Our planetary robotics group is preparing outdoor trials in an artificial crater. We need a six-wheeled rover prototype with a camera mast and a lifter that sets a small scout vehicle on the ground.

1. Quantity: two rovers a year.
2. Size with the lifter stowed: at most 1,250 mm long, 750 mm wide and 1,100 mm high, with the cameras in any position.
3. Mass: 70 kg without load.
4. Driving: 0.25 m/s on level sand, a 20-degree slope with the scout aboard, and turning on the spot on level sand. Stones 35 mm high must pass underneath.
5. Scout: 15 kg, up to 300 x 300 mm and 150 mm tall. The rover carries it on top and sets it on level ground behind itself within 30 seconds. Whatever holds it stays level throughout. We supply the hook or sling.
6. Cameras: a stereo pair at least 200 mm apart and 800 mm above the ground when level, turning 150 degrees each way and tilting 45 degrees each way.
7. Supply: 24 V on board, for two hours at an average of 300 W.
8. Instruments: one covered space of 70 x 60 x 60 mm, and a second free mounting place.
9. Environment: sand, dust and showers must stay out of the wheel drives and electronics.
10. Safety: one button stops and brakes every drive, and only a separate reset restores them. With no supply, people can push the rover and move the lifter without opening anything.
11. Handling: hoisting, unloaded, on a four-leg sling. Two points in front share a 200 N tether pull.
12. The maker builds prototype machines. It has machining, sheet-metal, welding, printing and assembly shops, and suppliers of castings, mouldings, composites, gears, circuit boards, surface treatment and catalogue drives.

# The design

### What 95 kg asks of the wheels

I reckon with 80 kg of rover and 15 kg of scout: 932 N, or 155 N a wheel. The 20-degree slope takes 95 x 9.81 x sin 20° = 319 N. Rolling in sand, at 0.2 of the weight on the slope, adds 175 N. On wheels of 150 mm radius that is 37 Nm a side.

Turning drags the end wheels sideways, but the ground sets the limit. With a grip of 0.8, the three wheels of a side slip at 466 N x 0.8 x 0.15 m = 56 Nm. On rough ground one wheel may carry half the rover and need that torque alone.

### Turning without steering joints

Steered end wheels would scrub less. A wheel 300 x 94 mm sweeps a circle of 314 mm, though. Even with the wheels 750 mm over their outer faces when straight, that leaves a body at most 342 mm wide between the circles, before any fork, and it adds four drives to a machine that is already too heavy. I therefore fix all six axles, 338 mm apart, and drive the two sides at unequal speeds. The cost is scrubbing, since the wheelbase of 676 mm exceeds the track of 556 mm. There is no suspension either.

### One motor a side

Six wheel motors of this size would weigh 13 kg, and smaller ones could not turn the wheel that carries half the rover. One motor a side can send its torque to whichever wheel grips. A 150 W servo gearmotor gives 32 Nm; a 26:52 spur pair makes that 32 x 2 x 0.95 = 61 Nm, which I rate at 60. At 3,000 / 160 = 18.75 rpm the rover runs at 0.29 m/s.

The large gear sits on the middle axle. Two sprockets bolted to it drive the end axles through 06B-1 chains, 31 to 31 teeth. A slipping wheel pulls 56 Nm / 47 mm = 1.2 kN, against 8.9 kN that breaks the chain. The gears are hobbed, hardened and ground 42CrMo4, and a bearing in the chain case takes most of the pinion's side load off the gearhead.

Each 20 mm axle of stainless 303 runs in two 6004 bearings behind a lip seal. With half the rover on one wheel sliding sideways, the key seat sees 373 N x 150 mm + 466 N x 39 mm = 74 Nm. A section modulus of about 640 mm³ turns that into 116 MPa, roughly half of yield. Turning on level ground, at 155 N a wheel, puts a third of that on the seat, reversing with each revolution. Doubled for the notch it is 77 MPa, against a fatigue strength near 240.

The wheels are turned and milled from 6061 billets. Castings would need patterns for three treads, and the 3 mm rim and hub seat would still be machined. The end wheels' grousers wind 20 degrees across the rim and stand 12 degrees apart, so the next one bears before the last one leaves.

### A shallow box between two chain cases

The side plates, 5 mm thick and pocketed to a 1.5 mm skin, separate the oily chains from the electronics. Four cross plates, a folded 2 mm floor and a ribbed deck close the box. At two a year I machine and laser-cut the structure, so it waits for no tooling. The shapes allow for it: inside corners have cutter radii, and sheet parts have simple folds. Foam seals shut the cases, hatches, hood, battery cradle, fuse door, camera head, radio box and instrument box. The instrument box's walls would hang free between the ribs of its foot, over slots up to 2.5 mm wide, so a 1.5 mm sheet on the foot reaches under them and carries their seal. Foam would let the deck rock on the box. I bed it in non-setting jointing compound instead, spread along the box's upper edges and round the screws, so that it can still come off. The inertial unit, which covers a cable hole in the head's lid, is bedded in the same. A membrane plug vents the box.

### Swinging the scout over the tail

A slide with a hoist would also serve. But fixed rails that bring the scout's centre 150 mm behind the tail make the rover 1,283 mm long, and telescopic ones need two drives for one motion. I choose parallel links 490 mm long, which keep the cross bar's carriers level. They swing from 20 to 206 degrees and take the bar from above the tray to 970 mm behind the middle axle. The bar drops 382 mm on the way, and the tray stands 379.5 mm above the ground.

The load needs 147 N x 0.49 m = 72 Nm with the links level, and their own weight brings this to about 87 Nm. The gearmotor gives 44 x 42/17 x 0.93 = 101 Nm. An idler moves the motor 95 mm from the shaft; a direct pair would put it at 59 mm, where its 30 mm radius meets the 39 mm drum that holds the limit switches.

Parallel links lose their guidance when level. Two 50 mm cranks, square to the links, and a rod carry the rear links through. The forward links are 7075: if one takes the 150 Nm peak alone, its two keys press with 15 kN / (2 x 14 x 2.5 mm) = 214 MPa, too near the yield of 6061. Switches trip 1.5 degrees past each end, and polyurethane buffers stop the links at 3 degrees.

### Eyes above the load

A bought pan-tilt unit stands on a mast of four folded lattice panels, riveted together. Fully tilted, the 3 kg head asks 3 x 9.81 x 0.113 x sin 60° = 2.9 Nm of the unit's 10 Nm. Both mast cables are clipped to a collar below the head's sweep, and their loops for panning start there.

### Power, stopping and moving it dead

A 25.6 V, 30 Ah battery sits low and forward, against the lifter's load. The stop button drops a safety relay, which opens the contactor and cuts the controllers' torque and the spring brakes' supply. Two handles at the rear free the wheel brakes. A lever and hand wheel move the lifter, but the full swing takes about 410 turns, so the wheel has a hexagon socket for a key.

### Building and opening it

The box is built first, then axles, chains and cases, then deck, hood and rails. The lifter's gearbox, shaft and forward links go on as one unit, with a cushioned torque arm that needs no alignment. Mast and head follow, and the battery comes last, from below. Changing it therefore needs the rover on blocks. Fuses have their own rear door; the hatches lie under a lift-out tray.

### Check against the brief

1. Two a year: met, with no dedicated tooling for the structure; not costed.
2. Size: met, at 1,133 x 650 mm, about 1,190 mm long with the head turned and tilted out over the front, and 992 mm high at its highest tilt.
3. Mass: missed. The estimate is 80 kg, 10 kg over. Wheels, deck and rails weigh about 10, 5 and 3 kg by their drawn volumes, so thinning them can't save it all. Every machined part must be thinned as far as its strength allows, which is to be worked out; whether any excess left after that may stay is a question for the buyer.
4. Speed: 0.29 m/s at the wheels, which meets the target with up to 15 % slip; the slip in sand is to be tested. Slope: torque met, 37 of 60 Nm; grip to be tested. Turning in sand: to be tested. Stones: met on firm ground, with 42 mm under the chain cases; missed where the wheels sink more than 42 - 35 = 7 mm. The cases' undersides and the side plates behind them must rise, by an amount that the measured sinkage will set. After 24 mm they are level with the floor's lips, 66 mm above the ground, so wheels that sink more than 66 - 35 = 31 mm would need a higher floor too.
5. Scout: size met, with 446 mm of free tray between hood and lift motor, 514 mm between the links and 201 mm under the lowered bar; level holder and time met, with 19 s at 10 degrees/s; 15 kg needs 87 of 101 Nm. Setting down is to be tested: the drop exceeds the tray's height by only 3 mm, so the sling must be long enough to let the scout rest on the tray. Carrying: missed. The tray is laid out for 150 N, against 147 N at rest, which leaves nothing for bumps; it has no lashing points, and nothing else keeps the scout in place on the 20-degree slope. It needs ribs underneath, for a bump load still to be worked out, and stops round the scout that the lifter can raise it out of, placed to suit the scout's wheels; both add weight.
6. Cameras: met, with 245 mm spacing, 918 mm height, 170 degrees of pan and 60 of tilt each way.
7. Supply: met on rated capacity, 768 Wh / 300 W = 2.6 h; the average draw is to be tested.
8. Instruments: met, with one covered box on a foam seal, 73 x 93 x 67 mm clear inside, and one free eight-sided seat.
9. Sealing: to be tested. The head's lid, the radio's box and the instrument box close on foam, and the joint between deck and box on jointing compound. The head's foam is a weak spot: it narrows to 1.3 mm beside the lid's screws, and if it leaks there, the posts under it must grow. The bearing housings meet the chain cases metal to metal; these joints need jointing compound too, which isn't in the model yet.
10. Stop, reset and hand release: provided; pushing force to be tested.
11. Hoisting: four M8 threads for eye bolts of 140 kg each in straight pull and about 95 kg at 45 degrees, used with the lifter upright. Two legs may carry all 80 kg, or 40 kg a bolt. The bolts' 20 mm collars overhang the rails' 17 mm tops, though, so the proof load is to be tested at the sling's angle. Tether: 100 N a ring against an estimated 240 N at which it bends, to be tested; the side pull of a bridle is still to be worked out. The rings are not for hoisting.
12. Shop: met; every process lies within the maker's shops or suppliers.

### Open points

The model that follows doesn't have these changes yet:

- Tray (5): holds up release, since the scout could fall.
- Chain cases (4) and weight (3): hold up release, since they alter the largest parts.
- Jointing compound under the bearing housings (9): to be added to the assembly order; it alters no part.

design.py (build123d, millimetres) builds the pieces and their assembly, and ends with product, the parts list, where each made piece names the folder of its shop programs. Part 1 of 5:

FILE: design.py
"""Six-wheeled, skid-steered lunar rover demonstrator with a camera mast and a parallel-link lifter.

It drives toward -x; its left side is -y; the middle axle lies over the origin.
"""
import math
from functools import cache

from build123d import *


LEFT, RIGHT = -1, 1
SIDES = (LEFT, RIGHT)

# ---- wheels
WHEEL_R, WHEEL_W, WHEEL_Y = 150, 94, 231            # over the grousers; width; inner face
RIM_IN, RIM_OUT = 142, 145
WEB = (37, 41)                                      # from the inner face
WEB_HOLES, WEB_HOLE_D, WEB_HOLE_R = 6, 62, 82
CONE_R, CONE_TOP, BLEND = (47, 37), 69, 4           # the boss, at the web and at its face
GROUSERS, TWIST = 30, 20                            # degrees that a slanted grouser winds across the rim
GROOVE_R, GROOVE_FLAT = 8, 4.5                      # root radius of a groove; degrees of floor between its roots
HUB_R, HUB_FACE, HUB_SCREW_R = 33, 55, 26.5         # the hub's flange in the boss
BOSS_HOLLOW = (38, 11)                              # behind the boss's face
AXLE_Z, AXLE_PITCH = WHEEL_R, 338
AXLES = (-AXLE_PITCH, 0, AXLE_PITCH)
WHEEL_TURN = (54, 158, 82)

# ---- chassis box and chain cases
BOX_Y, SIDE_T = 170, 5
SIDE_SKIN = 1.5
SEAM_Z, SEAM_W, SEAM_DEPTH = 74, 2, 0.5             # the line along each side plate's inner face
SIDE_Y = BOX_Y + SIDE_T
FLOOR_Z, FLOOR_T, FLOOR_LIP = 82, 2, 16
DECK_Z, DECK_TOP = 317, 348
END_T, END_SKIN, BULKHEAD_T = 10, 2, 8
CROSS_X = (-379, -60, 187, 395)                     # front plate, two bulkheads, rear plate
BOX_X = (CROSS_X[0] - END_T / 2, CROSS_X[-1] + END_T / 2)
BUMPER_T, BUMPER_Z, VENT_AT = 14, (100, 208), (78, 198)
SIDE_SCREW_Z, TOP_SCREW_Y, FLOOR_SCREW_Y = (95, 215, 295), (-150, -50, 50, 150), (-140, 0, 140)
CASE_R, CASE_X, CASE_H = 108, (-AXLE_PITCH, 362), 52
CASE_WALL, CASE_FLOOR = 2.5, 2
CASE_Y = SIDE_Y + CASE_H
CASE_SCREW_X, CASE_SCREW_IN, CASE_END_SCREW = (-215, -85, 95, 195), 8, 30  # round the rim: along it, in from its edge, degrees from each tip
CASE_BOSS, CASE_GRIP = 7, 20
CASE_POST_Y, CASE_RIB = 68, 3                       # a screwed post on a rib, above and below each axle
BRIDGE_POST = (37, 60)                              # two more carry the motor pinion's bearing: radius and angle from it
CASE_SEAL = 4                                       # width of the foam strip in the case's rebate
DOWEL_SLOT = (7, 5.03, 8)                           # the second dowel of a case stands in a slot
OIL_SCREWS = [(a * AXLE_PITCH / 2, b * 37) for a in SIDES for b in SIDES]  # between the wheels and just inside each chain's runs
GREASE_R = 25                                       # a nipple feeds the pinion's teeth through an arm between them
SEAM_BEAD, BEAD_DEPTH = 3, 5                        # sealant in the box's corners and beside the floor

# ---- wheel drives: a spur pair, roller chain ISO 606 06B-1, bearings 6004, keys DIN 6885
LINK_PITCH, ROLLER_D, ROLLER_W, TOOTH_W, CHAIN_W, CHAIN_H = 9.525, 6.35, 5.72, 5.3, 13.2, 8.2
MODULE, BACKLASH = 2, 0.12
DRIVE_TEETH, MOTOR_TEETH, DRIVE_W = 52, 26, 10
MOTOR_X = MODULE * (DRIVE_TEETH + MOTOR_TEETH) / 2
DRIVE_Y, DRIVE_L, DRIVE_HUB = SIDE_Y + (CASE_H - CASE_FLOOR) / 2, 46.6, 15  # middle, length and radius of the hubs in the chain case
OUTER_Y = DRIVE_Y + DRIVE_L / 2
AXLE_TEETH, SPROCKET_BOSS, SPROCKET_SCREW_R = 31, (28, 6), 22
LANE = DRIVE_W / 2 + SPROCKET_BOSS[1] + TOOTH_W / 2  # one chain each side of the gear, with the clip of its connecting link turned away from it
AXLE_D, AXLE_Y = 20, (BOX_Y - 10, 273)
BEARING_D, BEARING_W = 42, 12
SEAT_R = (BEARING_D - 0.016) / 2                    # K7: the outer bearing locates the axle, between a shoulder and a circlip
FLOAT_R, FLOAT_GAP = (BEARING_D + 0.02) / 2, 0.6    # H7: the inner bearing floats in its cup
CIRCLIP_T, CIRCLIP_GROOVE = 1.75, (44.5, 1.85)      # DIN 472, 42
COLLAR_R, SLEEVE_R = 13, 15
KEY_W, KEY_SEAT, KEY_WAY = 6, 6.5, 12.8             # from the axis: floor of the shaft's seat, roof of the hub's way
KEY_PLAY = 0.04                                     # D10 in the hubs
AXLE_KEYS = ((DRIVE_Y, 45), (255, 32))              # middle and length: sprocket or gear, hub
CUP_R, CUP_SCREW_R, HOUSING_R, HOUSING_SCREW_R = 25, 29.5, 45, 38
HUB_Y = OUTER_Y + BEARING_W
GEARHEAD_SCREWS = [(26 * math.cos(math.radians(a)), 26 * math.sin(math.radians(a))) for a in range(45, 360, 90)]
GEARHEAD_SPIGOT, GEARHEAD_SHAFT, GEARHEAD_KEY, GEARHEAD_WAY = 40, 14, 5, 9.3
SUPPORT, SUPPORT_RING, SUPPORT_Y = (25, 37, 7), 28.8, 211  # bearing 6805, which takes the side load off a gearhead's shaft
SUPPORT_SEAT, SUPPORT_RELIEF, JOURNAL_R = 36.985, 33, 12.495
RELEASE_AT, RELEASE_SEAT = (46, -140), 27           # where a pull cable meets a wheel brake's lever, and its conduit's seat, from the gearhead's face
TENSIONER_R, TENSIONER_POST, TENSIONER_TRAVEL, TENSIONER_X = 15, 11, 48, (-122, 238)

# ---- deck, hood and tray
DECK_X, DECK_Y, DECK_CORNER = (-426, 448), 294, 52
DECK_SKIN, DECK_RIM, DECK_RIB = 2, 3, 4
HOOD_TOP, LID_T, HOOD_T = 420, 2, 2
HOOD_X, ANNEX_X, ANNEX_Y = -213, -122, 200
LID_SCREWS, WALL_SCREW = [(x, s * y) for x, y in ((-387, 264), (-376, 103), (-226, 281)) for s in SIDES], (-258, 405)  # they shut spare threads for payloads
HATCH_Y, HATCH_LAP = 144, 18
HATCHES = [(span, HATCH_Y) for span in ((-34, 161), (213, 302))]  # under the tray
HATCH_T, FOAM_T, FOAM_GAP = 1, 3, 2                 # covers; foam seals, free and squeezed
EYE_Y, EYE_Z = 215, 388
EYE_BLOCK, EYE_SCREW = (12, 32, 47), 10
RAIL_Y, RAIL_T, RAIL_X, RAIL_TOP = 274, 20, (HOOD_X, 645), 400
RAIL_SCREW_X = (-193, 187, 380)                     # the last is sunk
HOIST_X = (-170, 260)                               # plugged threads in the rails for eye bolts DIN 580 M8, 140 kg each
RAIL_PLUG = (-202, 356)                             # a screw that shuts a spare thread in the outer face
TRAY_Z, TRAY_T, TRAY_END = 378, 1.5, 515
TRAY_SEAM, TRAY_LEDGE = 318, 3
BEAM_X, BEAM_W, BEAM_Z = (402, 498), 14, 354
BEAM_SCREW_Z, BEAM_DOWEL_Z, TRAY_SCREW_Y = 361, 372, (-195, -65, 65, 195)
BEAM_END, REAR_DOWEL = (18, 30), (509, 360)         # the rear beam's wide ends
FINGER_AT, FINGER_D = (100, -252), 25
FLUTE_R, FLUTE_DEPTH, FLUTE_PITCH = 3, 1.2, 8
BAY_X, BAY_Y, BAY_W, BAY_CORNER, BAY_T, BAY_SCREW = -296, 209, 166, 39, 12, 55
FOOT_T, FOOT_CORE, FOOT_H, RIB_T, RIB_AT = 6, (100, 90), 48, 5, (-41, -18, 18, 41)
FOOT_SCREWS = [p for a in SIDES for b in SIDES for p in ((a * 73, b * 29.5), (a * 29.5, b * 73))]
PAYLOAD, PAYLOAD_SCREWS = (110, 98, 77), [(a * 41, b * 36) for a in SIDES for b in SIDES]
PAYLOAD_PLATE, BOX_SEAL = 1.5, 3                    # the sheet under the payload's box; width of the foam under that box and the radio's
POST_X, POST_R, POST_NECK, POST_H = 12, 16, 10, 63
RADIO_AT, RADIO_BOX = (-163.5, -120), (83, 160, 61)
RADIO_SCREWS = [(a * 32, b * 70.5) for a in SIDES for b in SIDES]
RADIO, RADIO_SHIFT = (56, 96, 40), -18              # its plugs and their cables take the rest of the box
RADIO_FIXINGS = [(0, s * 35) for s in SIDES]
STOP_AT, GLAND_AT = (-160, 115), (-160, 0)

# ---- lifter
PIVOT_X, PIVOT_Z, COUPLER = 448, 428, 160
LINK_L, LINK_W, LINK_T, LINK_END = 490, 40, 15, 24
LIFT, LIFT_RANGE = 40, (20, 206)                    # from the forward horizontal; the bar falls by the tray's height over the ground
LIFT_TRIPS, LIFT_STOPS = ([a + s * past for a, s in zip(LIFT_RANGE, SIDES)] for past in (1.5, 3))  # limit switches and buffers
REACH = (-LINK_L * math.cos(math.radians(LIFT)), LINK_L * math.sin(math.radians(LIFT)))
TOP_X, TOP_Z = PIVOT_X + REACH[0], PIVOT_Z + REACH[1]
COUPLER_X, BAR_AT, BAR_R, BAR_WALL = (-23, 187), 82, 15, 2
BAR_SOCKET, BAR_DOWEL_R, BAR_NOTCH = 10.5, 9.5, 3.5
BRACKET_X, BRACKET_TOP, BRACKET_SCREW_X = (402, RAIL_X[1]), 452, (411, 528, 636)
PLATE = (54, 42, 3)                                 # the dark plates over the pivots
PLATE_SCREWS = [(-21, 0), (21, 0)]
PIN_R, PIN_FLANGE, PIN_SCREW_R, PIN_L = 6, (17.5, 8), 13.5, 13.3
HEAD_SUNK = 6.5                                     # the links sweep over these screws
LINK_GAP = 1.15                                     # a bush's flange and its play
CAP_R, CAP_T, CAP_SEAT = 11.5, 3.5, (15, 4)
SHAFT_D, SHAFT_Y = 20, (-290, 310.5)
# Outside the right bracket, two cranks square to the links and a rod carry the rear links through the level position
CRANK, CRANK_W, CRANK_HUB, ROD_T = 50, 26, 20, 6
# Spur stage, stops and switches under the dark cover
PINION_TEETH, IDLER_TEETH, GEAR_TEETH, GEAR_W = 17, 18, 42, 22
TRAIN = 190                                         # direction from the cross shaft to the motor
IDLER_OFF = MODULE * (GEAR_TEETH + IDLER_TEETH) / 2
PINION_OFF = IDLER_OFF + MODULE * (IDLER_TEETH + PINION_TEETH) / 2
COVER_Y, COVER_T, GEAR_ROOM, GEAR_WALL = 208, 12, 26, 10
GEAR_BASE = TRAY_Z + TRAY_T + 1 - PIVOT_Z           # the gearbox hangs on the shaft, and swings nose up to bare the motor's screws
GEAR_OUTLINE = [(-126, GEAR_BASE), (4, GEAR_BASE), (58, -38), (58, 22), (30, 48), (-24, 48), (-104, 20), (-126, 2)]
GEAR_SCREWS, GEAR_DOWELS = [(-119, -41), (-62, -41), (49, -29), (46, 23), (-62, 25)], [(-92, 16), (52, -12)]
NOSE_X, NOSE_T, LUG_X, LUG_Z = -149, 20, -166, (-43, -29)  # the torque arm
TORQUE_AT = (PIVOT_X + LUG_X, NOSE_T / 2 - COVER_Y - COVER_T - GEAR_ROOM - GEAR_WALL)
CUSHION_T, CUSHION_GAP = 3, 2.6                     # the washers on each side of its lug, free and squeezed
PEG_RUN, BUFFER_D, PAD_RUN, PAD = 132, 24, 80, (30, 15, 4)  # the buffers, and how far along the forward links they bear
IDLER_SEAT, IDLER_GUIDE = 11.97, 12.03              # the idler's pin is pressed into the cover, and the case slides over it
SWITCH_HOUSING, SWITCH_FLAT, SWITCH_GAP = (39, 32, 69), 37.5, 1
PILOT_L, PILOT_SCREWS = 12, (30, 150)               # angles run from aft toward up
CAM_R, CAM_HUB, CAM_T, CAM_LOBE, CAM_SCREW = 29, 16, 10, 30, 60
CAM_SPACER, LINK_SPACER, SPACER_D, SPACER_BORE = 18, 4.8, 26, SHAFT_D + 0.1
LIFT_MOTOR_L, LIFT_SOCKET = 150, (35, -5)           # its cable enters beside the hand wheel
COUPLING_H, COUPLING_T, COUPLING_SCREW_R = 4, 0.4, 35

# ---- mast, pan-tilt unit and head
MAST_X, MAST_Z, MAST_HALF, PANEL_T = -328, (428, 714), (55, 38), 2
LEAN = math.atan2(MAST_HALF[0] - MAST_HALF[1], MAST_Z[1] - MAST_Z[0])
PANEL_L = 286
PANEL_FLANGE, FLANGE_RUN, STILE, STRUT = 18, (23, 262), 19, 4
RIVET_RUN, RIVET_IN, HOLE_IN, SHELF_ROW = [30 + 17 * k for k in range(14)], 12, 13, 4
PANEL_BAYS = (47, 124, 190, 247)
PANEL_SCREWS = [(s * x, y) for x, y in ((40, 9), (22, PANEL_L - 9)) for s in SIDES]
PLUG_H = 18
MAST_FOOT, MAST_FOOT_Y = (-92, 78), 62
MAST_SCREWS = [(x, y) for x in (-76, 67) for y in (-50, 50)]
WHIP_AT, AERIAL_AT, BLADE_AT, LEAD_AT = (-77, 33), (-72, -14), (-62, 20), (-70, 6)
TILT_Z, YOKE_TOP, PAN_BASE, PAN_R = 805, 872, 21, 38
GUIDE_Z, GUIDE_T, GUIDE_R, GUIDE_SLIT, GUIDE_LUG = 723, 4, 45, 4, (-52, 9, 11)  # the collar on the pan base; its clamp screw's place, half length and the lugs' height
GUIDE_BORE = 2 * PAN_R + 0.04
GUIDE_TAIL = (88, (-28, 14))                        # its reach aft, and its width
HARNESS_D, LEAD_D, BATTERY_LEAD_D = 13, 7, 5.5
CLIP_T, CLIP_W, CLIP_EAR = 1.5, 12, 7               # cushioned P-clips: band, width, and from the cable's side to the screw
HARNESS_CLIP, LEAD_CLIP, PAN_CLIP_Z = (65, 5), (62, -18), 778  # their screws: under the guide's tail, and in the pan body's back
PAN_HALF = 35
FLANGE_SCREWS = [(a * 18, b * 18) for a in SIDES for b in SIDES]  # the unit's two flanges
DISC_R, DISC_Z, HEAD_Z = 90, (5, 8), 886
HEAD_X, HEAD_Y, HEAD_H, HEAD_WALL = (-94, 117), 92, 62, 3
HEAD_SCREWS = [(x, s * (HEAD_Y - 5)) for x in (HEAD_X[0] + 5, HEAD_X[1] - 5) for s in SIDES]
HEAD_PAD = 6                                        # round each of them, a pad that sets the squeeze of the lid's seal
WINDOW, LENS_Z, TAPE_T = (148, 46), 32, 0.6
CAMERA_R, CAMERA_BORE, CAMERA_L, CAMERA_FLAT, CAMERA_X, BEZEL_T = 32, 25, 74, 30.5, -86, 4
CAMERA_SCREWS, BEZEL_SCREW_R = (18, 54), 28.5
IMU_X, HEAD_PLUG_X, GROMMET_X = 63, 104, 96

# ---- battery and electronics
BATTERY, BATTERY_X, ROD_Y = (197, 166, 171), -192, 92
CRADLE, CRADLE_RIM, BATTERY_WAY = (252, 252, 2), 8, (211, 211)
CRADLE_KEY = (113, 10)                              # reach and half width of a tab on the socket's side: the pack goes in one way round only
CRADLE_SCREWS, CRADLE_PAD = [p for a in SIDES for b in SIDES for p in ((a * 118, b * 65), (a * 65, b * 118))], 9  # each on a pad that sets the seal's squeeze
BATTERY_SOCKET, BATTERY_PLUG, BATTERY_LATCH = (75, 0, 20, 40), (40, 46, 22), (10, 0.6, 3)
BATTERY_CLIP_Y, BULKHEAD_BAR = -118, 18             # a clip under each bulkhead's top bar holds the battery's leads
CONTROLLER_AT, CONTACTOR_AT = [(MOTOR_X, y) for y in (-100, 0, 100)], (-192, 138)
RELAY_AT, SHUNT_AT, NARROW_FIXINGS = (-24, -95), (-24, 60), [(0, s * 38) for s in SIDES]
RACK_X, RACK, RACK_Z = 291, (180, 300, 2), FLOOR_Z + 15
RACK_FEET = [(a * 80, b * 140) for a in SIDES for b in SIDES]
COMPUTER_Y, BOARD_Y, NETWORK_Y = -82, 32, 120
BOARD, BOARD_LIFT = (150, 110, 1.6), 10
BOARD_HOLES = [(a * 70, b * 50) for a in SIDES for b in SIDES]
BOARD_PLUGS = {"battery": (34, 43), "contactor": (-4, 43), "left drive": (-62, -33), "lifter": (-62, -11), "right drive": (-62, 11), "pan-tilt": (-62, 33),
               "computer": (66, -24), "radio and head": (66, 12), "coil": (-2, -46), "safety relay": (14, -46), "watchdog": (56, -46)}
MAIN_SWITCH_AT, CHARGE_AT = (-80, 250), (80, 250)
BRAKE_HANDLES = [(s * 132, 250) for s in SIDES]     # beside them in the rear plate
FUSE_DOOR, FUSE_DOOR_Z = ((-40, 40), 85), 163       # below them: up and down from its middle, and half its width

# ---- ISO 273 clearance holes, counterbores and ISO 261 pitches
CLEAR = {3: 3.4, 4: 4.5, 5: 5.5, 6: 6.6, 8: 9}
COUNTERBORE = {3: 6.5, 4: 8, 5: 10, 6: 11}
CLINCH = {4: (5.4, 7.9), 5: (6.4, 8.7)}             # hole and body of a self-clinching nut
THREAD_PITCH = {3: 0.5, 4: 0.7, 5: 0.8, 6: 1.0, 8: 1.25}
UP, DOWN = (Align.CENTER, Align.CENTER, Align.MIN), (Align.CENTER, Align.CENTER, Align.MAX)
X, Y, Z = Vector(1, 0, 0), Vector(0, 1, 0), Vector(0, 0, 1)


# ================================================================ features
def polar(radius, angle):
    return radius * math.cos(math.radians(angle)), radius * math.sin(math.radians(angle))


def ring_of(radius, count, first=0):
    return [polar(radius, first + 360 * k / count) for k in range(count)]


def top(z):
    return Plane.XY.offset(z)


def under(z=0):
    """The face at z seen from below; its points are given as seen from above."""
    return Plane((0, 0, z), X, -Z)


def facing(angle, radius, z):
    """The face that touches a cylinder about Z."""
    return Plane((*polar(radius, angle), z), Z, Vector(*polar(1, angle)))


def spots(face, points):
    flip = -1 if face.z_dir.Z < -0.999 else 1
    return Locations(*[face.location * Pos(x, flip * y) for x, y in points])


def drill(face, points, d, depth):
    with spots(face, points):
        Cylinder(d / 2, depth, align=DOWN, mode=Mode.SUBTRACT)


def tap(face, points, size, grip):
    """Blind threads for screws that go in by grip."""
    drill(face, points, size, math.ceil(grip + 3 * THREAD_PITCH[size] + 0.3))


def counterbore(face, points, size, sunk, depth):
    drill(face, points, CLEAR[size], depth)
    drill(face, points, COUNTERBORE[size], sunk)


def countersink(face, points, size, depth):
    """For ISO 10642 heads."""
    drill(face, points, CLEAR[size], depth)
    with spots(face, points):
        Cone(size / 2, 1.12 * size, 0.62 * size, align=DOWN, mode=Mode.SUBTRACT)


def turn(profile, mode=Mode.ADD):
    """Revolves (radius, z) points about Z."""
    with BuildSketch(Plane.XZ) as half:
        with BuildLine():
            Polyline(*profile, close=True)
        make_face()
    revolve(half.sketch, Axis.Z, mode=mode)


def block(x, y, z, mode=Mode.ADD):
    with Locations((sum(x) / 2, sum(y) / 2, sum(z) / 2)):
        Box(abs(x[1] - x[0]), abs(y[1] - y[0]), abs(z[1] - z[0]), mode=mode)


def rod(face, points, d, length):
    with spots(face, points):
        Cylinder(d / 2, length, align=UP)


def panel(x, y, r=0, mode=Mode.ADD):
    """A rectangle of a sketch, from and to."""
    with Locations((sum(x) / 2, sum(y) / 2)):
        size = abs(x[1] - x[0]), abs(y[1] - y[0])
        RectangleRounded(*size, r, mode=mode) if r else Rectangle(*size, mode=mode)


def shape_of(points, mode=Mode.ADD):
    area = sum(a[0] * b[1] - a[1] * b[0] for a, b in zip(points, points[1:] + points[:1]))
    Polygon(*(points if area > 0 else points[::-1]), align=None, mode=mode)


def discs(points, radius, mode=Mode.ADD):
    with Locations(*points):
        Circle(radius, mode=mode)


def corners(sketch, outward=True):
    """The sharp corners of a sketch in the making that point out of it, or into it."""
    found = []
    for face in sketch.faces():
        for v in face.vertices():
            p = Vector(v)
            ways = [(e % 0 if (e @ 0 - p).length < 1e-4 else -(e % 1)) for e in face.edges() if min((e @ 0 - p).length, (e @ 1 - p).length) < 1e-4]
            if len(ways) == 2 and (middle := ways[0] + ways[1]).length > 0.02 and face.is_inside(p + middle.normalized() * 0.05) == outward:
                found.append(v)
    return found


def pocket(sketch, z0, z1):
    extrude(sketch.moved(Pos(0, 0, z0)), z1 - z0, dir=Z, mode=Mode.SUBTRACT)


def octagon(x, y, corner):
    return [(x[0] + corner, -y), (x[1] - corner, -y), (x[1], corner - y), (x[1], y - corner), (x[1] - corner, y), (x[0] + corner, y), (x[0], y - corner),
            (x[0], corner - y)]


def flutes(lines, z, way=1):
    """Ball-milled grooves (from x, to x, y) in the face at z, which looks up or down."""
    for x0, x1, y in lines:
        with BuildSketch(top(z + way * (FLUTE_R - FLUTE_DEPTH))) as half:
            with Locations(((x0 + x1) / 2, y)):
                SlotCenterToCenter(x1 - x0, 2 * FLUTE_R)
            panel((x0 - 10, x1 + 10), (y, y - 10), mode=Mode.SUBTRACT)
        revolve(half.sketch, Axis((0, y, z + way * (FLUTE_R - FLUTE_DEPTH)), X), mode=Mode.SUBTRACT)


def rows(x0, x1, count, middle=0):
    return [(x0, x1, middle + (k - (count - 1) / 2) * FLUTE_PITCH) for k in range(count)]


def chamfered_bore(d, length, lead=0.5):
    turn([(0, 0), (d / 2 + lead, 0), (d / 2, lead), (d / 2, length - lead), (d / 2 + lead, length), (0, length)], Mode.SUBTRACT)


def keyway(width, to, z0, z1, both=False):
    block((-to * both, to), (-(width + KEY_PLAY) / 2, (width + KEY_PLAY) / 2), (z0, z1), Mode.SUBTRACT)


def key_seat(z, length, angle=0):
    """length: over its round ends."""
    with BuildSketch(facing(angle, KEY_SEAT, z)) as seat:
        SlotOverall(length, KEY_W)
    extrude(seat.sketch, KEY_W, mode=Mode.SUBTRACT)


def dowel_seats(first, second):
    """A hole, and a slot that points at it, in the joint face z = 0."""
    drill(under(), [first], 5, 10)
    with BuildSketch() as slot:
        with Locations(second):
            SlotOverall(*DOWEL_SLOT[:2], rotation=math.degrees(math.atan2(second[1] - first[1], second[0] - first[0])))
    pocket(slot.sketch, 0, DOWEL_SLOT[2])


def spur_teeth(teeth, z0, z1):
    """Involute teeth of 20 degrees, with a tooth on +X."""
    r, pressure = MODULE * teeth / 2, math.radians(20)
    base, root = r * math.cos(pressure), r - 1.25 * MODULE
    involute = lambda a: math.tan(a) - a
    half = lambda at: math.degrees((math.pi * MODULE / 2 - BACKLASH) / (2 * r) + involute(pressure) - involute(math.acos(min(1, base / at))))
    radii = [max(base, root) + (r + MODULE - max(base, root)) * (k / 5) ** 1.5 for k in range(6)]
    with BuildSketch() as tooth:
        with BuildLine():
            for s in SIDES:
                Spline(*[polar(at, s * half(at)) for at in radii])
                Line(polar(radii[0], s * half(radii[0])), polar(root - 1, s * half(radii[0])))
            ThreePointArc(*[polar(radii[-1], s * half(radii[-1])) for s in (-1, 0, 1)])
            Line(*[polar(root - 1, s * half(radii[0])) for s in SIDES])
        make_face()
    with BuildSketch(top(z0)) as wheel:
        Circle(root)
        with PolarLocations(0, teeth):
            add(tooth.sketch)
    extrude(wheel.sketch, z1 - z0)


def bent_strip(path, thickness, width):
    """Sheet bent along a centre line, with an inner radius of one thickness."""
    with BuildSketch() as section:
        with BuildLine() as line:
            FilletPolyline(*path, radius=1.5 * thickness)
        trace(line.line, line_width=thickness)
    extrude(section.sketch, width, dir=Z)


def female(points, size, z0, z1, pitch=None):
    return [{"male": False, "d": size, "pitch": pitch or THREAD_PITCH[size], "from": [x, y, z0], "to": [x, y, z1]} for x, y in points]


def male(size, z0, z1, pitch=None):
    return [{"male": True, "d": size, "pitch": pitch or THREAD_PITCH[size], "from": [0, 0, z0], "to": [0, 0, z1]}]


# ================================================================ wheels and their drives (z outward, along the axle)
WEB_OUTSIDE = [(0, CONE_TOP), (CONE_R[1], CONE_TOP), (CONE_R[0], WEB[1]), (RIM_IN, WEB[1])]
WEB_INSIDE = [(RIM_IN, WEB[0]), (HUB_R + 1, WEB[0]), (HUB_R, WEB[0] + 1), (HUB_R, HUB_FACE), (0, HUB_FACE)]


@cache
def make_drum():
    """A wheel before its tread is cut."""
    with BuildSketch(Plane.XZ) as half:
        shape_of([*WEB_OUTSIDE, (RIM_IN, WHEEL_W), (WHEEL_R + 1, WHEEL_W), (WHEEL_R + 1, 0), (RIM_IN, 0), *WEB_INSIDE])
        fillet([v for v in corners(half, False) if v.X > HUB_R + 1], BLEND)
    with BuildPart() as drum:
        revolve(half.sketch, Axis.Z)
        drill(under(HUB_FACE), [(0, 0)], *BOSS_HOLLOW)
        drill(top(CONE_TOP), ring_of(WEB_HOLE_R, WEB_HOLES), WEB_HOLE_D, CONE_TOP)
        counterbore(top(CONE_TOP), ring_of(HUB_SCREW_R, 4), 6, 5, CONE_TOP)
    return drum.part


def make_wheel(hand):
    """hand: 1 for right-handed grousers, -1 for left-handed, 0 for straight ones."""
    twist, centre = hand * TWIST, RIM_OUT + GROOVE_R
    slant = math.hypot(1, centre * math.radians(twist) / WHEEL_W)
    with BuildSketch() as groove:
        with PolarLocations(centre, 2, -GROOVE_FLAT / 2, GROOVE_FLAT, endpoint=True):
            Ellipse(GROOVE_R, GROOVE_R * slant)
        with BuildLine():
            floor = CenterArc((0, 0), RIM_OUT, -GROOVE_FLAT / 2, GROOVE_FLAT)
            Polyline(floor @ 0, polar(centre + 7, -GROOVE_FLAT / 2), polar(centre + 7, GROOVE_FLAT / 2), floor @ 1)
        make_face()
    with BuildSketch() as tread:
        Circle(WHEEL_R)
        with PolarLocations(0, GROUSERS, -twist / 2):
            add(groove.sketch, mode=Mode.SUBTRACT)
    with BuildPart() as wheel:
        if twist:
            add(Solid.extrude_linear_with_rotation(tread.face(), (0, 0, 0), (0, 0, WHEEL_W), twist))
        else:
            extrude(tread.sketch, WHEEL_W)
        add(make_drum(), mode=Mode.INTERSECT)
    return wheel.part


HUB_L = WHEEL_Y + HUB_FACE - HUB_Y
SPIGOT_R = HUB_R - 0.06
HUB_OUTSIDE = [(SLEEVE_R - 1, 0), (SLEEVE_R, 2), (SLEEVE_R, 22), (22, HUB_L - 14), (SPIGOT_R, HUB_L - 14), (SPIGOT_R, HUB_L - 0.8), (HUB_R - 0.8, HUB_L)]
HUB_INSIDE = [(14, HUB_L), (14, HUB_L - 12), (AXLE_D / 2, HUB_L - 12), (AXLE_D / 2, 0.5), (AXLE_D / 2 + 0.5, 0)]


def make_hub():
    """Keyed to the axle; the lip seal runs on its sleeve, and a cone leads from that into the flange"""
    with BuildPart() as hub:
        turn(HUB_OUTSIDE + HUB_INSIDE)
        keyway(KEY_W, KEY_WAY, 0, HUB_L)
        drill(top(HUB_L), ring_of(HUB_SCREW_R, 4), 6, 14)
    return hub.part


AXLE_L, COLLAR_Z = AXLE_Y[1] - AXLE_Y[0], (BEARING_W, OUTER_Y - DRIVE_L - AXLE_Y[0])
PRESS_R, SLIDE_R = AXLE_D / 2 + 0.005, AXLE_D / 2 - 0.01  # k5 under the inner bearing; g6 under all that the end screw clamps
AXLE_OUTSIDE = [(9.2, 0), (PRESS_R, 0.8), (PRESS_R, COLLAR_Z[0]), (COLLAR_R, COLLAR_Z[0]), (COLLAR_R, COLLAR_Z[1]), (SLIDE_R, COLLAR_Z[1]),
                (SLIDE_R, AXLE_L - 0.8), (9.2, AXLE_L)]


def make_axle():
    with BuildPart() as axle:
        turn([(0, 0), *AXLE_OUTSIDE, (0, AXLE_L)])
        tap(top(AXLE_L), [(0, 0)], 8, 12)
        for y, length in AXLE_KEYS:
            key_seat(y - AXLE_Y[0], length)
    return axle.part


def make_axle_washer():
    with BuildPart() as washer:
        Cylinder(13, 3, align=UP)
        drill(top(3), [(0, 0)], CLEAR[8], 3)
    return washer.part


def pitch_radius(teeth):
    return LINK_PITCH / 2 / math.sin(math.pi / teeth)


SPROCKET_TIP = round(pitch_radius(AXLE_TEETH) + 1.8, 1)


def sprocket_rim(z):
    """The profile of a toothed plate about z, with the ISO 606 relief on both sides of the teeth."""
    low, high = z - TOOTH_W / 2, z + TOOTH_W / 2
    return [(SPROCKET_TIP - 4, low), (SPROCKET_TIP, low + 1), (SPROCKET_TIP, high - 1), (SPROCKET_TIP - 4, high)]


def sprocket_gaps(z):
    """ISO 606 tooth gaps: a seat for the roller and straight flanks."""
    seat, r = ROLLER_D / 2 + 0.08, pitch_radius(AXLE_TEETH)
    opening = 25 + 45 / AXLE_TEETH
    root = (r - seat * math.sin(math.radians(opening)), seat * math.cos(math.radians(opening)))
    tip = (root[0] + 4, root[1] + 4 * math.tan(math.radians(opening)))
    with BuildSketch() as gap:
        with BuildLine():
            ThreePointArc(root, (r - seat, 0), (root[0], -root[1]))
            Polyline(root, tip, (tip[0], -tip[1]), (root[0], -root[1]))
        make_face()
    with BuildSketch() as gaps:
        with PolarLocations(0, AXLE_TEETH):
            add(gap.sketch)
    pocket(gaps.sketch, z - TOOTH_W / 2, z + TOOTH_W / 2)


END_HUB, END_TEETH_Z, END_BORE = 17, DRIVE_L / 2 + LANE, AXLE_D + 0.02
END_NECK = [(DRIVE_HUB, 0), (DRIVE_HUB, 2.5), (END_HUB, 2.5)]  # clears the circlip's lugs
MIDDLE_TEETH_Z, MIDDLE_L, MIDDLE_BORE = LANE - DRIVE_W / 2, SPROCKET_BOSS[1] + TOOTH_W, 2 * DRIVE_HUB + 0.06
SPROCKET_SCREWS = ring_of(SPROCKET_SCREW_R, 4)


def make_axle_sprocket():
    """Fills an end axle between collar and outer bearing; turned over, it serves the other lane"""
    with BuildPart() as sprocket:
        turn([(0, 0), *END_NECK, (END_HUB, END_TEETH_Z - TOOTH_W / 2), *sprocket_rim(END_TEETH_Z), (END_HUB, END_TEETH_Z + TOOTH_W / 2),
              *[(r, DRIVE_L - z) for r, z in END_NECK[::-1]], (0, DRIVE_L)])
        sprocket_gaps(END_TEETH_Z)
        chamfered_bore(END_BORE, DRIVE_L)
        keyway(KEY_W, KEY_WAY, 0, DRIVE_L)
        drill(top(DRIVE_L), ring_of(29, 8), 14, DRIVE_L)
    return sprocket.part


def make_drive_sprocket():
    """One on each face of the drive gear: the screws pass through one and go into the other"""
    with BuildPart() as sprocket:
        turn([(0, 0), (SPROCKET_BOSS[0], 0), SPROCKET_BOSS, *sprocket_rim(MIDDLE_TEETH_Z), (0, MIDDLE_L)])
        sprocket_gaps(MIDDLE_TEETH_Z)
        chamfered_bore(MIDDLE_BORE, MIDDLE_L)
        drill(top(MIDDLE_L), SPROCKET_SCREWS, CLEAR[6], MIDDLE_L)
        drill(top(MIDDLE_L), ring_of(SPROCKET_SCREW_R, 4, 45), 6, MIDDLE_L)
    return sprocket.part


DRIVE_END = [(DRIVE_HUB - 0.5, 0), (DRIVE_HUB, 0.5), (DRIVE_HUB, (DRIVE_L - DRIVE_W) / 2)]


def geared(teeth, length, low, high):
    """Teeth between two turned ends, each given as (radius, distance from its end face)."""
    turn([(0, 0), *low, *[(r, length - z) for r, z in high[::-1]], (0, length)])
    spur_teeth(teeth, low[-1][1], length - high[-1][1])


def make_drive_gear():
    """On the middle axle; its key carries that wheel's torque only"""
    with BuildPart() as gear:
        geared(DRIVE_TEETH, DRIVE_L, DRIVE_END, DRIVE_END)
        chamfered_bore(AXLE_D, DRIVE_L)
        keyway(KEY_W, KEY_WAY, 0, DRIVE_L)
        drill(top(DRIVE_L), SPROCKET_SCREWS, CLEAR[6], DRIVE_L)
        drill(top(DRIVE_L), ring_of(36, 10), 16, DRIVE_L)
    return gear.part


def motor_bore(length):
    """Bore and keyway for a gearhead's shaft."""
    chamfered_bore(GEARHEAD_SHAFT, length)
    keyway(GEARHEAD_KEY, GEARHEAD_WAY, 0, length)


MOTOR_HUB, MOTOR_HUB_Y, MOTOR_SET_Z = 14, BOX_Y + 10, 7
MOTOR_HUB_L = SUPPORT_Y + SUPPORT[2] - MOTOR_HUB_Y
MOTOR_END = [(MOTOR_HUB - 0.5, 0), (MOTOR_HUB, 0.5), (MOTOR_HUB, DRIVE_Y - DRIVE_W / 2 - MOTOR_HUB_Y)]
MOTOR_JOURNAL = [(JOURNAL_R - 0.8, 0), (JOURNAL_R, 0.8), (JOURNAL_R, SUPPORT[2] + 0.5), (MOTOR_HUB, SUPPORT[2] + 0.5),
                 (MOTOR_HUB, MOTOR_HUB_L - MOTOR_END[-1][1] - DRIVE_W)]


def make_motor_pinion():
    """Its outer end runs in a bearing in the chain case"""
    with BuildPart() as pinion:
        geared(MOTOR_TEETH, MOTOR_HUB_L, MOTOR_END, MOTOR_JOURNAL)
        motor_bore(MOTOR_HUB_L)
        drill(facing(180, MOTOR_HUB, MOTOR_SET_Z), [(0, 0)], 5, MOTOR_HUB - 3)
    return pinion.part


CUP_OUTSIDE = [(CUP_R - 0.5, -13), (CUP_R, -12.5), (CUP_R, -5), (34, -5), (34, 0), (CUP_R - 0.02, 0), (CUP_R - 0.02, SIDE_T - 0.5), (CUP_R - 0.5, SIDE_T)]
CUP_SHOULDER = AXLE_Y[0] - BOX_Y - FLOAT_GAP
CUP_INSIDE = [(FLOAT_R + 0.5, SIDE_T), (FLOAT_R, SIDE_T - 0.5), (FLOAT_R, CUP_SHOULDER), (18, CUP_SHOULDER), (18, -11)]


def make_bearing_cup():
    """The inner bearing slides into it, already pressed onto its axle; z = 0 on the side plate's inner face"""
    with BuildPart() as cup:
        turn([(0, -13), *CUP_OUTSIDE, *CUP_INSIDE, (0, -11)])
        drill(top(0), ring_of(CUP_SCREW_R, 3), CLEAR[4], 5)
    return cup.part


SEAL_Z, HOUSING_L, HOUSING_T, HOUSING_END = 12, 20, 9, -8.5
HOUSING_OUTSIDE = [(CUP_R - 0.5, HOUSING_END), (CUP_R - 0.02, HOUSING_END + 0.5), (CUP_R - 0.02, 0), (HOUSING_R, 0), (HOUSING_R, HOUSING_T - 1),
                   (HOUSING_R - 1, HOUSING_T), (28, HOUSING_T), (28, HOUSING_L - 1), (27, HOUSING_L)]
HOUSING_SEAL = [(BEARING_D / 2 + 0.5, HOUSING_L), (BEARING_D / 2, HOUSING_L - 1), (BEARING_D / 2, SEAL_Z), (18, SEAL_Z)]
HOUSING_SEAT = [(SEAT_R + 0.5, HOUSING_END), (SEAT_R, HOUSING_END + 0.5), (SEAT_R, HUB_Y - CASE_Y), (18, HUB_Y - CASE_Y)]
CIRCLIP_Z = OUTER_Y - CASE_Y


def make_bearing_housing():
    """The dark boss behind each wheel, for the outer bearing and the seal; z = 0 on the chain case."""
    with BuildPart() as housing:
        turn(HOUSING_OUTSIDE + HOUSING_SEAL + HOUSING_SEAT[::-1])
        drill(top(CIRCLIP_Z), [(0, 0)], *CIRCLIP_GROOVE)
        drill(top(HOUSING_T), ring_of(HOUSING_SCREW_R, 4), 4, HOUSING_T)
    return housing.part


TENSIONER_L, ROLLER_L, SHUTTER_T = 49, 46.4, 3
TENSIONER_Z = pitch_radius(AXLE_TEETH) - CHAIN_H / 2 - TENSIONER_R
POST_SHANK = [(TENSIONER_POST - 0.5, 0), (TENSIONER_POST, 0.5), (TENSIONER_POST, TENSIONER_L - 2), (TENSIONER_POST + 2, TENSIONER_L - 2),
              (TENSIONER_POST + 2, TENSIONER_L)]
ROLLER_BORE = 2 * TENSIONER_POST + 0.3


def make_tensioner_post():
    """Slid up its slot against the chain's upper run, and clamped from inside the box"""
    with BuildPart() as post:
        turn([(0, 0), *POST_SHANK, (0, TENSIONER_L)])
        tap(under(), [(0, 0)], 8, 13)
    return post.part


def make_tensioner_roller():
    """Turns freely on its post"""
    with BuildPart() as roller:
        Cylinder(TENSIONER_R, ROLLER_L, align=UP)
        drill(top(ROLLER_L), [(0, 0)], ROLLER_BORE, ROLLER_L)
    return roller.part


def make_tensioner_plate():
    """Lies under the screw's head, and shuts the slot wherever the post stands"""
    with BuildPart() as plate:
        with BuildSketch():
            SlotCenterToCenter(2 * TENSIONER_TRAVEL, 22, rotation=90)
        extrude(amount=SHUTTER_T)
        drill(top(SHUTTER_T), [(0, 0)], CLEAR[8], SHUTTER_T)
    return plate.part


# ================================================================ chassis
def from_pinion(radius, angle):
    x, y = polar(radius, angle)
    return MOTOR_X + x, y


def on_case_ends(angle):
    return [(x + s * u, v) for x, s in zip(CASE_X, SIDES) for u, v in [polar(CASE_R - CASE_SCREW_IN, angle)]]


CASE_DOWELS, GREASE_HOLE = on_case_ends(0), from_pinion(GREASE_R, -BRIDGE_POST[1])
BRIDGE_POSTS = [from_pinion(BRIDGE_POST[0], s * BRIDGE_POST[1]) for s in SIDES]
CASE_SCREWS = ([(x, s * (CASE_R - CASE_SCREW_IN)) for x in CASE_SCREW_X for s in SIDES] + [p for s in SIDES for p in on_case_ends(s * CASE_END_SCREW)]
               + [(x, s * CASE_POST_Y) for x in AXLES for s in SIDES] + BRIDGE_POSTS)


def case_outline(inset=0, mode=Mode.ADD):
    SlotCenterPoint((sum(CASE_X) / 2, 0), (CASE_X[1], 0), 2 * (CASE_R - inset), mode=mode)


def case_room(wall):
    """The chain case's outline in a sketch, less a wall and the bosses of its screws and dowels."""
    case_outline(wall)
    discs(CASE_SCREWS + CASE_DOWELS, CASE_BOSS, Mode.SUBTRACT)


def make_side_plate(side):
    """y = 0 on the axles' line, z = 0 on the inner face. It shuts the box off from the chains: its pockets are blind"""
    with BuildSketch() as outer:
        case_room(6)
        for x, half in [(x, 7) for x in CROSS_X] + [(x, 18) for x in TENSIONER_X] + [(x, CASE_BOSS + 1) for x in AXLES]:
            panel((x - half, x + half), (-CASE_R, CASE_R), mode=Mode.SUBTRACT)
        for span in ((CROSS_X[0], AXLES[0] + 36), (CROSS_X[1], MOTOR_X + 30), (AXLES[2] - 36, CROSS_X[3])):
            panel(span, (-36, 36), mode=Mode.SUBTRACT)
        panel(CROSS_X[1:3], (-10, 10), mode=Mode.SUBTRACT)
        fillet(corners(outer), 5.5)
    with BuildSketch() as inner:
        for x0, x1 in zip(CROSS_X, CROSS_X[1:]):
            panel((x0 + 8, x1 - 8), (CASE_R + 2, DECK_Z - AXLE_Z - 6), 8)
    with BuildSketch() as slots:
        with Locations(*[(x, TENSIONER_Z + TENSIONER_TRAVEL / 2 - 1) for x in TENSIONER_X]):
            SlotCenterToCenter(TENSIONER_TRAVEL + 2, CLEAR[8], rotation=90)
    with BuildPart() as plate:
        with BuildSketch():
            case_outline()
            panel(BOX_X, (0, DECK_Z - AXLE_Z))
        extrude(amount=SIDE_T)
        pocket(outer.sketch, SIDE_SKIN, SIDE_T)
        pocket(inner.sketch, 0, SIDE_T - SIDE_SKIN)
        pocket(slots.sketch, 0, SIDE_T)
        block((CASE_X[0] - CASE_R, CASE_X[1] + CASE_R), [SEAM_Z - AXLE_Z + s * SEAM_W / 2 for s in SIDES], (0, SEAM_DEPTH), Mode.SUBTRACT)
        face = top(SIDE_T)
        drill(face, [(x, 0) for x in AXLES], 2 * CUP_R, SIDE_T)
        drill(face, [(x + u, v) for x in AXLES for u, v in CUP_SCREWS], 4, SIDE_T)
        drill(face, [(MOTOR_X, 0)], GEARHEAD_SPIGOT, SIDE_T)
        drill(face, [(MOTOR_X + u, v) for u, v in GEARHEAD_SCREWS], CLEAR[5], SIDE_T)
        drill(face, [(x, z - AXLE_Z) for x in CROSS_X for z in SIDE_SCREW_Z], CLEAR[5], SIDE_T)
        drill(face, CASE_SCREWS, 4, SIDE_T)
        drill(face, CASE_DOWELS, 5, SIDE_T)
        if side == RIGHT:
            mirror(about=Plane.XY, mode=Mode.REPLACE)
    return plate.part


CUP_SCREWS = ring_of(CUP_SCREW_R, 3)


def make_chain_case():
    """z = 0 on the side plate; one piece serves both sides. Posts, ribs and bosses bear on the plate, and set the squeeze of the seal under the wall."""
    bridge_z = SUPPORT_Y - SIDE_Y
    with BuildSketch() as room:
        case_room(CASE_WALL)
        for x in AXLES:
            for s in SIDES:
                panel((x - CASE_RIB / 2, x + CASE_RIB / 2), (s * CASE_POST_Y, s * CASE_R), mode=Mode.SUBTRACT)
        fillet(corners(room), 6)
    with BuildSketch() as bridge:                   # holds the motor pinion's bearing between two posts
        discs([(MOTOR_X, 0)], SUPPORT[1] / 2 + 3)
        for post in BRIDGE_POSTS:
            SlotCenterPoint((Vector(post) + (MOTOR_X, 0)) / 2, post, 2 * CASE_BOSS)
        fillet(corners(bridge, False), 5.5)
    with BuildSketch() as rebate:
        case_outline()
        case_outline(CASE_SEAL + 0.5, Mode.SUBTRACT)
    with BuildPart() as case:
        with BuildSketch():
            case_outline()
        extrude(amount=CASE_H)
        pocket(room.sketch, 0, CASE_H - CASE_FLOOR)
        pocket(rebate.sketch, 0, FOAM_GAP)
        extrude(bridge.sketch.moved(Pos(0, 0, bridge_z)), CASE_H - bridge_z, dir=Z)
        drill(under(bridge_z), [(MOTOR_X, 0)], SUPPORT_SEAT, SUPPORT[2])
        drill(under(bridge_z), [(MOTOR_X, 0)], SUPPORT_RELIEF, SUPPORT[2] + 2)
        drill(top(CASE_H), [GREASE_HOLE], 6, CASE_H - bridge_z)
        drill(top(CASE_H), [(x, 0) for x in AXLES], 2 * CUP_R, CASE_FLOOR)
        drill(top(CASE_H), [(x + u, v) for x in AXLES for u, v in ring_of(HOUSING_SCREW_R, 4)], CLEAR[4], CASE_FLOOR)
        counterbore(top(CASE_H), CASE_SCREWS, 4, CASE_H - CASE_GRIP, CASE_H)
        drill(top(CASE_H), OIL_SCREWS, CLINCH[4][0], CASE_FLOOR)
        dowel_seats(*CASE_DOWELS)
    return case.part


CROSS_H = DECK_Z - FLOOR_Z


def cross_plate(thickness):
    """A plate across the box, with threads in all four edges; y = 0 on the floor, z = 0 in its middle."""
    block((-BOX_Y, BOX_Y), (0, CROSS_H), (-thickness / 2, thickness / 2))
    for s in SIDES:
        tap(Plane((s * BOX_Y, 0, 0), Y, s * X), [(z - FLOOR_Z, 0) for z in SIDE_SCREW_Z], 5, 7)
    tap(Plane((0, CROSS_H, 0), X, Y), [(y, 0) for y in TOP_SCREW_Y], 5, 9)
    tap(Plane((0, 0, 0), X, -Y), [(y, 0) for y in FLOOR_SCREW_Y], 5, 8)


def make_front_plate():
    """With the bumper step outside, and hollowed from within."""
    low, high = (z - FLOOR_Z for z in BUMPER_Z)
    vent, face = (-VENT_AT[0], VENT_AT[1] - FLOOR_Z), END_T / 2 + BUMPER_T
    with BuildSketch() as upper:
        panel((14 - BOX_Y, BOX_Y - 14), (high + 3, CROSS_H - 16), 10)
    with BuildSketch() as lower:
        panel((14 - BOX_Y, BOX_Y - 14), (low + 3, high - 3), 10)
    with BuildSketch() as deeper:
        add(lower.sketch)
        discs([vent], 9, Mode.SUBTRACT)
        fillet(corners(deeper), 10)
    with BuildPart() as plate:
        cross_plate(END_T)
        block((-BOX_Y, BOX_Y), (low, high), (END_T / 2, face))
        pocket(upper.sketch, -END_T / 2, END_T / 2 - END_SKIN)
        pocket(lower.sketch, -END_T / 2, face - 8)
        pocket(deeper.sketch, face - 8, face - END_SKIN)
        drill(top(face), [vent], 6, 8)
    return plate.part


PANEL_UNITS = [(y, z - FLOOR_Z) for y, z in (MAIN_SWITCH_AT, CHARGE_AT)]


def make_rear_plate():
    """Carries the main switch, the charging socket, the wheel brakes' release handles and the door to the fuses"""
    with BuildSketch() as hollow:
        panel((14 - BOX_Y, BOX_Y - 14), (15, CROSS_H - 16), 10)
        discs(PANEL_UNITS, 30, Mode.SUBTRACT)
    door = Plane((0, FUSE_DOOR_Z - FLOOR_Z, END_T / 2), Y, Z)
    with BuildSketch(door) as opening:
        hatch_outline(*FUSE_DOOR, 0)
    with BuildPart() as plate:
        cross_plate(END_T)
        pocket(hollow.sketch, -END_T / 2, END_T / 2 - END_SKIN)
        extrude(opening.sketch, -END_T, mode=Mode.SUBTRACT)
        drill(door, hatch_screws(*FUSE_DOOR), CLINCH[4][0], END_T)
        drill(top(END_T / 2), [(y, z - FLOOR_Z) for y, z in BRAKE_HANDLES], 10.3, END_T)
        drill(top(END_T / 2), PANEL_UNITS, 28, END_T)
        drill(top(END_T / 2), [(x + s * 21, y) for x, y in PANEL_UNITS for s in SIDES], 4, END_T)
    return plate.part


def make_bulkhead():
    with BuildSketch() as windows:
        for s in SIDES:
            panel((s * 6, s * (BOX_Y - 15)), (16, CROSS_H - BULKHEAD_BAR), 20)
    with BuildPart() as plate:
        cross_plate(BULKHEAD_T)
        pocket(windows.sketch, -BULKHEAD_T / 2, BULKHEAD_T / 2)
        drill(Plane((0, CROSS_H, 0), X, Y), [(BATTERY_CLIP_Y, 0)], 4, BULKHEAD_BAR)
    return plate.part


FLOOR_HALF = BOX_Y - 0.2 - FLOOR_T / 2
FLOOR_PATH = [(-FLOOR_HALF, -FLOOR_LIP), (-FLOOR_HALF, -FLOOR_T / 2), (FLOOR_HALF, -FLOOR_T / 2), (FLOOR_HALF, -FLOOR_LIP)]
FLOOR_HOLES = {5: [(x, y) for x in CROSS_X for y in FLOOR_SCREW_Y],
               4: [(x + s * 50, y) for x, y in CONTROLLER_AT for s in SIDES] + [(CONTACTOR_AT[0] + s * 20, CONTACTOR_AT[1]) for s in SIDES]
               + [(x + u, y + v) for x, y in (RELAY_AT, SHUNT_AT) for u, v in NARROW_FIXINGS]}
ISOLATOR_AT, CLINCH_AT = [(RACK_X + u, v) for u, v in RACK_FEET], [(BATTERY_X + u, v) for u, v in CRADLE_SCREWS]

def battery_way(lap=0, mode=Mode.ADD):
    """The floor's opening in a sketch, with the notch for the cradle's tab."""
    RectangleRounded(*[size + 2 * lap for size in BATTERY_WAY], 6 + lap, mode=mode)
    panel((0, CRADLE_KEY[0] + 3 + lap), [s * (CRADLE_KEY[1] + 4 + lap) for s in SIDES], 6 + lap, mode)


def make_floor():
    """A channel with its lips down; z runs aft from the front plate"""
    with BuildPart() as floor:
        bent_strip(FLOOR_PATH, FLOOR_T, BOX_X[1] - BOX_X[0])
        face = Plane((0, 0, -BOX_X[0]), Z, Y)
        for size, points in (*FLOOR_HOLES.items(), (4, ISOLATOR_AT)):
            drill(face, points, CLEAR[size], FLOOR_T)
        drill(face, CLINCH_AT, CLINCH[5][0], FLOOR_T)
        with BuildSketch(face.location * Pos(BATTERY_X, 0)):
            battery_way()
        extrude(amount=-FLOOR_T, mode=Mode.SUBTRACT)
    return floor.part


# ================================================================ deck, hood, rails and tray
DECK_H = DECK_TOP - DECK_Z
DECK_SCREWS = [(x, y) for x in CROSS_X for y in TOP_SCREW_Y]
RAIL_MID = RAIL_Y + RAIL_T / 2
RAIL_SCREWS = [(x, s * RAIL_MID) for s in SIDES for x in RAIL_SCREW_X]
BAY_SCREWS = [(a * BAY_SCREW, b * BAY_SCREW) for a in SIDES for b in SIDES]
HOOD_POSTS = [(BAY_X + u, s * BAY_Y + v) for s in SIDES for u, v in BAY_SCREWS] + [(MAST_X + u, v) for u, v in MAST_SCREWS]
TRAY_POSTS = [(x, 0) for x in CROSS_X[1:3]] + [(TRAY_SEAM - 12, s * (BOX_Y + SIDE_T / 2)) for s in SIDES]
EYE_X = DECK_X[0] + HOOD_T + EYE_BLOCK[0] / 2
EYE_SCREWS = [(EYE_X, a * EYE_Y + b * EYE_SCREW) for a in SIDES for b in SIDES]
MAST_WAY, DRIVE_WAY, RADIO_WAY = 60, (374, -16), (0, 63)  # cable ways


def hatch_outline(span, half, lap, mode=Mode.ADD):
    panel((span[0] - lap, span[1] + lap), (-half - lap, half + lap), 10, mode)


def hatch_screws(span, half):
    """They stand about 100 apart."""
    x0, x1, y = span[0] - 10, span[1] + 10, half + 10
    gaps = round(2 * y / 100)
    return [(x, y * k / gaps) for x in (x0, x1) for k in range(-gaps, gaps + 1, 2)] + [((x0 + x1) / 2, s * y) for s in SIDES if x1 - x0 > 150]


HATCH_SCREWS = [p for hatch in HATCHES for p in hatch_screws(*hatch)]


def make_deck():
    """The dark frame with cut corners: a skin on ribs"""
    with BuildSketch() as bays:
        shape_of(octagon((DECK_X[0] + DECK_RIM, DECK_X[1] - DECK_RIM), DECK_Y - DECK_RIM, DECK_CORNER - 2))
        for x in CROSS_X:
            reach = SIDE_Y if x in (CROSS_X[0], CROSS_X[3]) else DECK_Y
            panel((x - DECK_RIB / 2, x + DECK_RIB / 2), (-reach, reach), mode=Mode.SUBTRACT)
        for s in SIDES:
            panel((CROSS_X[0], CROSS_X[3]), (s * BOX_Y, s * SIDE_Y), mode=Mode.SUBTRACT)
            for x in RAIL_SCREW_X[::2]:
                panel((x - DECK_RIB / 2, x + DECK_RIB / 2), (s * BOX_Y, s * DECK_Y), mode=Mode.SUBTRACT)
        discs(DECK_SCREWS + HOOD_POSTS + TRAY_POSTS, 5.5, Mode.SUBTRACT)
        panel((TORQUE_AT[0] - DECK_RIB / 2, TORQUE_AT[0] + DECK_RIB / 2), (-DECK_Y, -BOX_Y), mode=Mode.SUBTRACT)
        discs([TORQUE_AT], 10, Mode.SUBTRACT)
        for s in SIDES:
            panel((DECK_X[0] - 10, EYE_X + 6), (s * EYE_Y - EYE_SCREW - 6, s * EYE_Y + EYE_SCREW + 6), 4, Mode.SUBTRACT)
        with Locations(*[(x, math.copysign(DECK_Y, y)) for x, y in RAIL_SCREWS]):
            SlotCenterToCenter(RAIL_T, 13, rotation=90, mode=Mode.SUBTRACT)
        fillet(corners(bays), 5.5)
    with BuildSketch() as hatches:
        for hatch in (((HOOD_X, ANNEX_X - 12), HATCH_Y), *HATCHES):
            hatch_outline(*hatch, 0)
        discs([DRIVE_WAY], 25.3 / 2)
        discs([(MAST_X, 0)], MAST_WAY / 2)
    with BuildPart() as deck:
        with BuildSketch():
            shape_of(octagon(DECK_X, DECK_Y, DECK_CORNER))
        extrude(amount=DECK_H)
        pocket(bays.sketch, 0, DECK_H - DECK_SKIN)
        pocket(hatches.sketch, 0, DECK_H)
        drill(top(DECK_H), DECK_SCREWS, CLEAR[5], DECK_H)
        tap(top(DECK_H), HOOD_POSTS + TRAY_POSTS + EYE_SCREWS, 5, 8)
        tap(top(DECK_H), RAIL_SCREWS + [TORQUE_AT], 6, 14.5)
        drill(top(DECK_H), HATCH_SCREWS, CLINCH[4][0], DECK_SKIN)
    return deck.part


def make_hatch_cover(hatch):
    """Keeps sand and water out of the box"""
    with BuildPart() as cover:
        with BuildSketch() as outline:
            hatch_outline(*hatch, HATCH_LAP)
        extrude(outline.sketch, HATCH_T)
        drill(top(HATCH_T), hatch_screws(*hatch), CLEAR[4], HATCH_T)
    return cover.part


HOOD_H, HOOD_FOOT = HOOD_TOP - LID_T - DECK_TOP, DECK_TOP + FOAM_GAP  # its walls stand on a foam seal all round
HOOD_HALF = [(HOOD_X, DECK_Y - 1), (DECK_X[0] + DECK_CORNER + 0.4, DECK_Y - 1), (DECK_X[0] + 1, DECK_Y - DECK_CORNER - 0.4)]
ANNEX_HALF = [(HOOD_X - 1, DECK_Y - HOOD_T - 0.1), (HOOD_X - 1, ANNEX_Y - 1), (ANNEX_X - 1, ANNEX_Y - 1)]
LID_HALF = [(DECK_X[0], DECK_Y - DECK_CORNER), (DECK_X[0] + DECK_CORNER, DECK_Y), (HOOD_X, DECK_Y), (HOOD_X, ANNEX_Y), (ANNEX_X, ANNEX_Y)]
HOOD_PATH, ANNEX_PATH, HOOD_OUTLINE = ([(x, -y) for x, y in half] + half[::-1] for half in (HOOD_HALF, ANNEX_HALF, LID_HALF))


def make_hood_front():
    with BuildPart() as wall:
        bent_strip(HOOD_PATH, HOOD_T, HOOD_H - FOAM_GAP)
        drill(Plane((DECK_X[0], 0, EYE_Z - HOOD_FOOT), Y, -X), [(s * EYE_Y, 0) for s in SIDES], CLEAR[6], HOOD_T)
        drill(Plane((BAY_X, DECK_Y, EYE_Z - HOOD_FOOT), X, Y), [(0, 0)], 22.3, HOOD_T)  # the reset button, out of the lifter's sweep
        for s in SIDES:
            drill(Plane((WALL_SCREW[0], s * DECK_Y, WALL_SCREW[1] - HOOD_FOOT), X, s * Y), [(0, 0)], CLINCH[4][0], HOOD_T)
    return wall.part


def make_eye_block():
    """Stands behind the hood's front, and leads a tether ring's pull into the deck; the rings are not for hoisting"""
    with BuildPart() as post:
        Box(*EYE_BLOCK, align=UP)
        drill(top(EYE_BLOCK[2]), [(0, s * EYE_SCREW) for s in SIDES], CLEAR[5], EYE_BLOCK[2])
        drill(Plane((EYE_BLOCK[0] / 2, 0, EYE_Z - DECK_TOP), Y, X), [(0, 0)], 6, EYE_BLOCK[0])
    return post.part


def make_hood_rear():
    """Its lower half lies below the tray"""
    with BuildPart() as wall:
        bent_strip(ANNEX_PATH, HOOD_T, HOOD_H - FOAM_GAP)
    return wall.part


def make_hood_lid():
    radio = lambda points: [(RADIO_AT[0] + u, RADIO_AT[1] + v) for u, v in points]
    with BuildPart() as lid:
        with BuildSketch() as outline:
            shape_of(HOOD_OUTLINE)
            fillet([v for v in outline.vertices() if v.X != HOOD_X], 2 * HOOD_T)
            fillet(corners(outline, False), HOOD_T)
        extrude(amount=LID_T)
        face = top(LID_T)
        drill(face, HOOD_POSTS, CLEAR[5], LID_T)
        drill(face, [(MAST_X, 0)], 16.3, LID_T)
        drill(face, [(MAST_X + x, y) for x, y in (LEAD_AT, WHIP_AT)], 9, LID_T)
        drill(face, radio(RADIO_SCREWS + [(u, v + RADIO_SHIFT) for u, v in RADIO_FIXINGS]), CLEAR[4], LID_T)
        drill(face, LID_SCREWS, CLINCH[4][0], LID_T)
        drill(face, radio([RADIO_WAY]), 22, LID_T)
        drill(face, [STOP_AT], 22.3, LID_T)
        drill(face, [GLAND_AT], 20.3, LID_T)
    return lid.part


RAIL_H = RAIL_TOP - DECK_TOP
RAIL_FLUTES = [piece for k, (x0, x1, y) in enumerate(rows(RAIL_X[0] + 12, RAIL_X[1] - 10, 5, RAIL_H / 2))
               for piece in ([(x0, x1, y)] if k > 1 else [(RAIL_PLUG[0] + 12, BEAM_X[0] - 14, y), (BEAM_X[0] + 14, BEAM_X[1] - 14, y), (BEAM_X[1] + 14, x1, y)])]
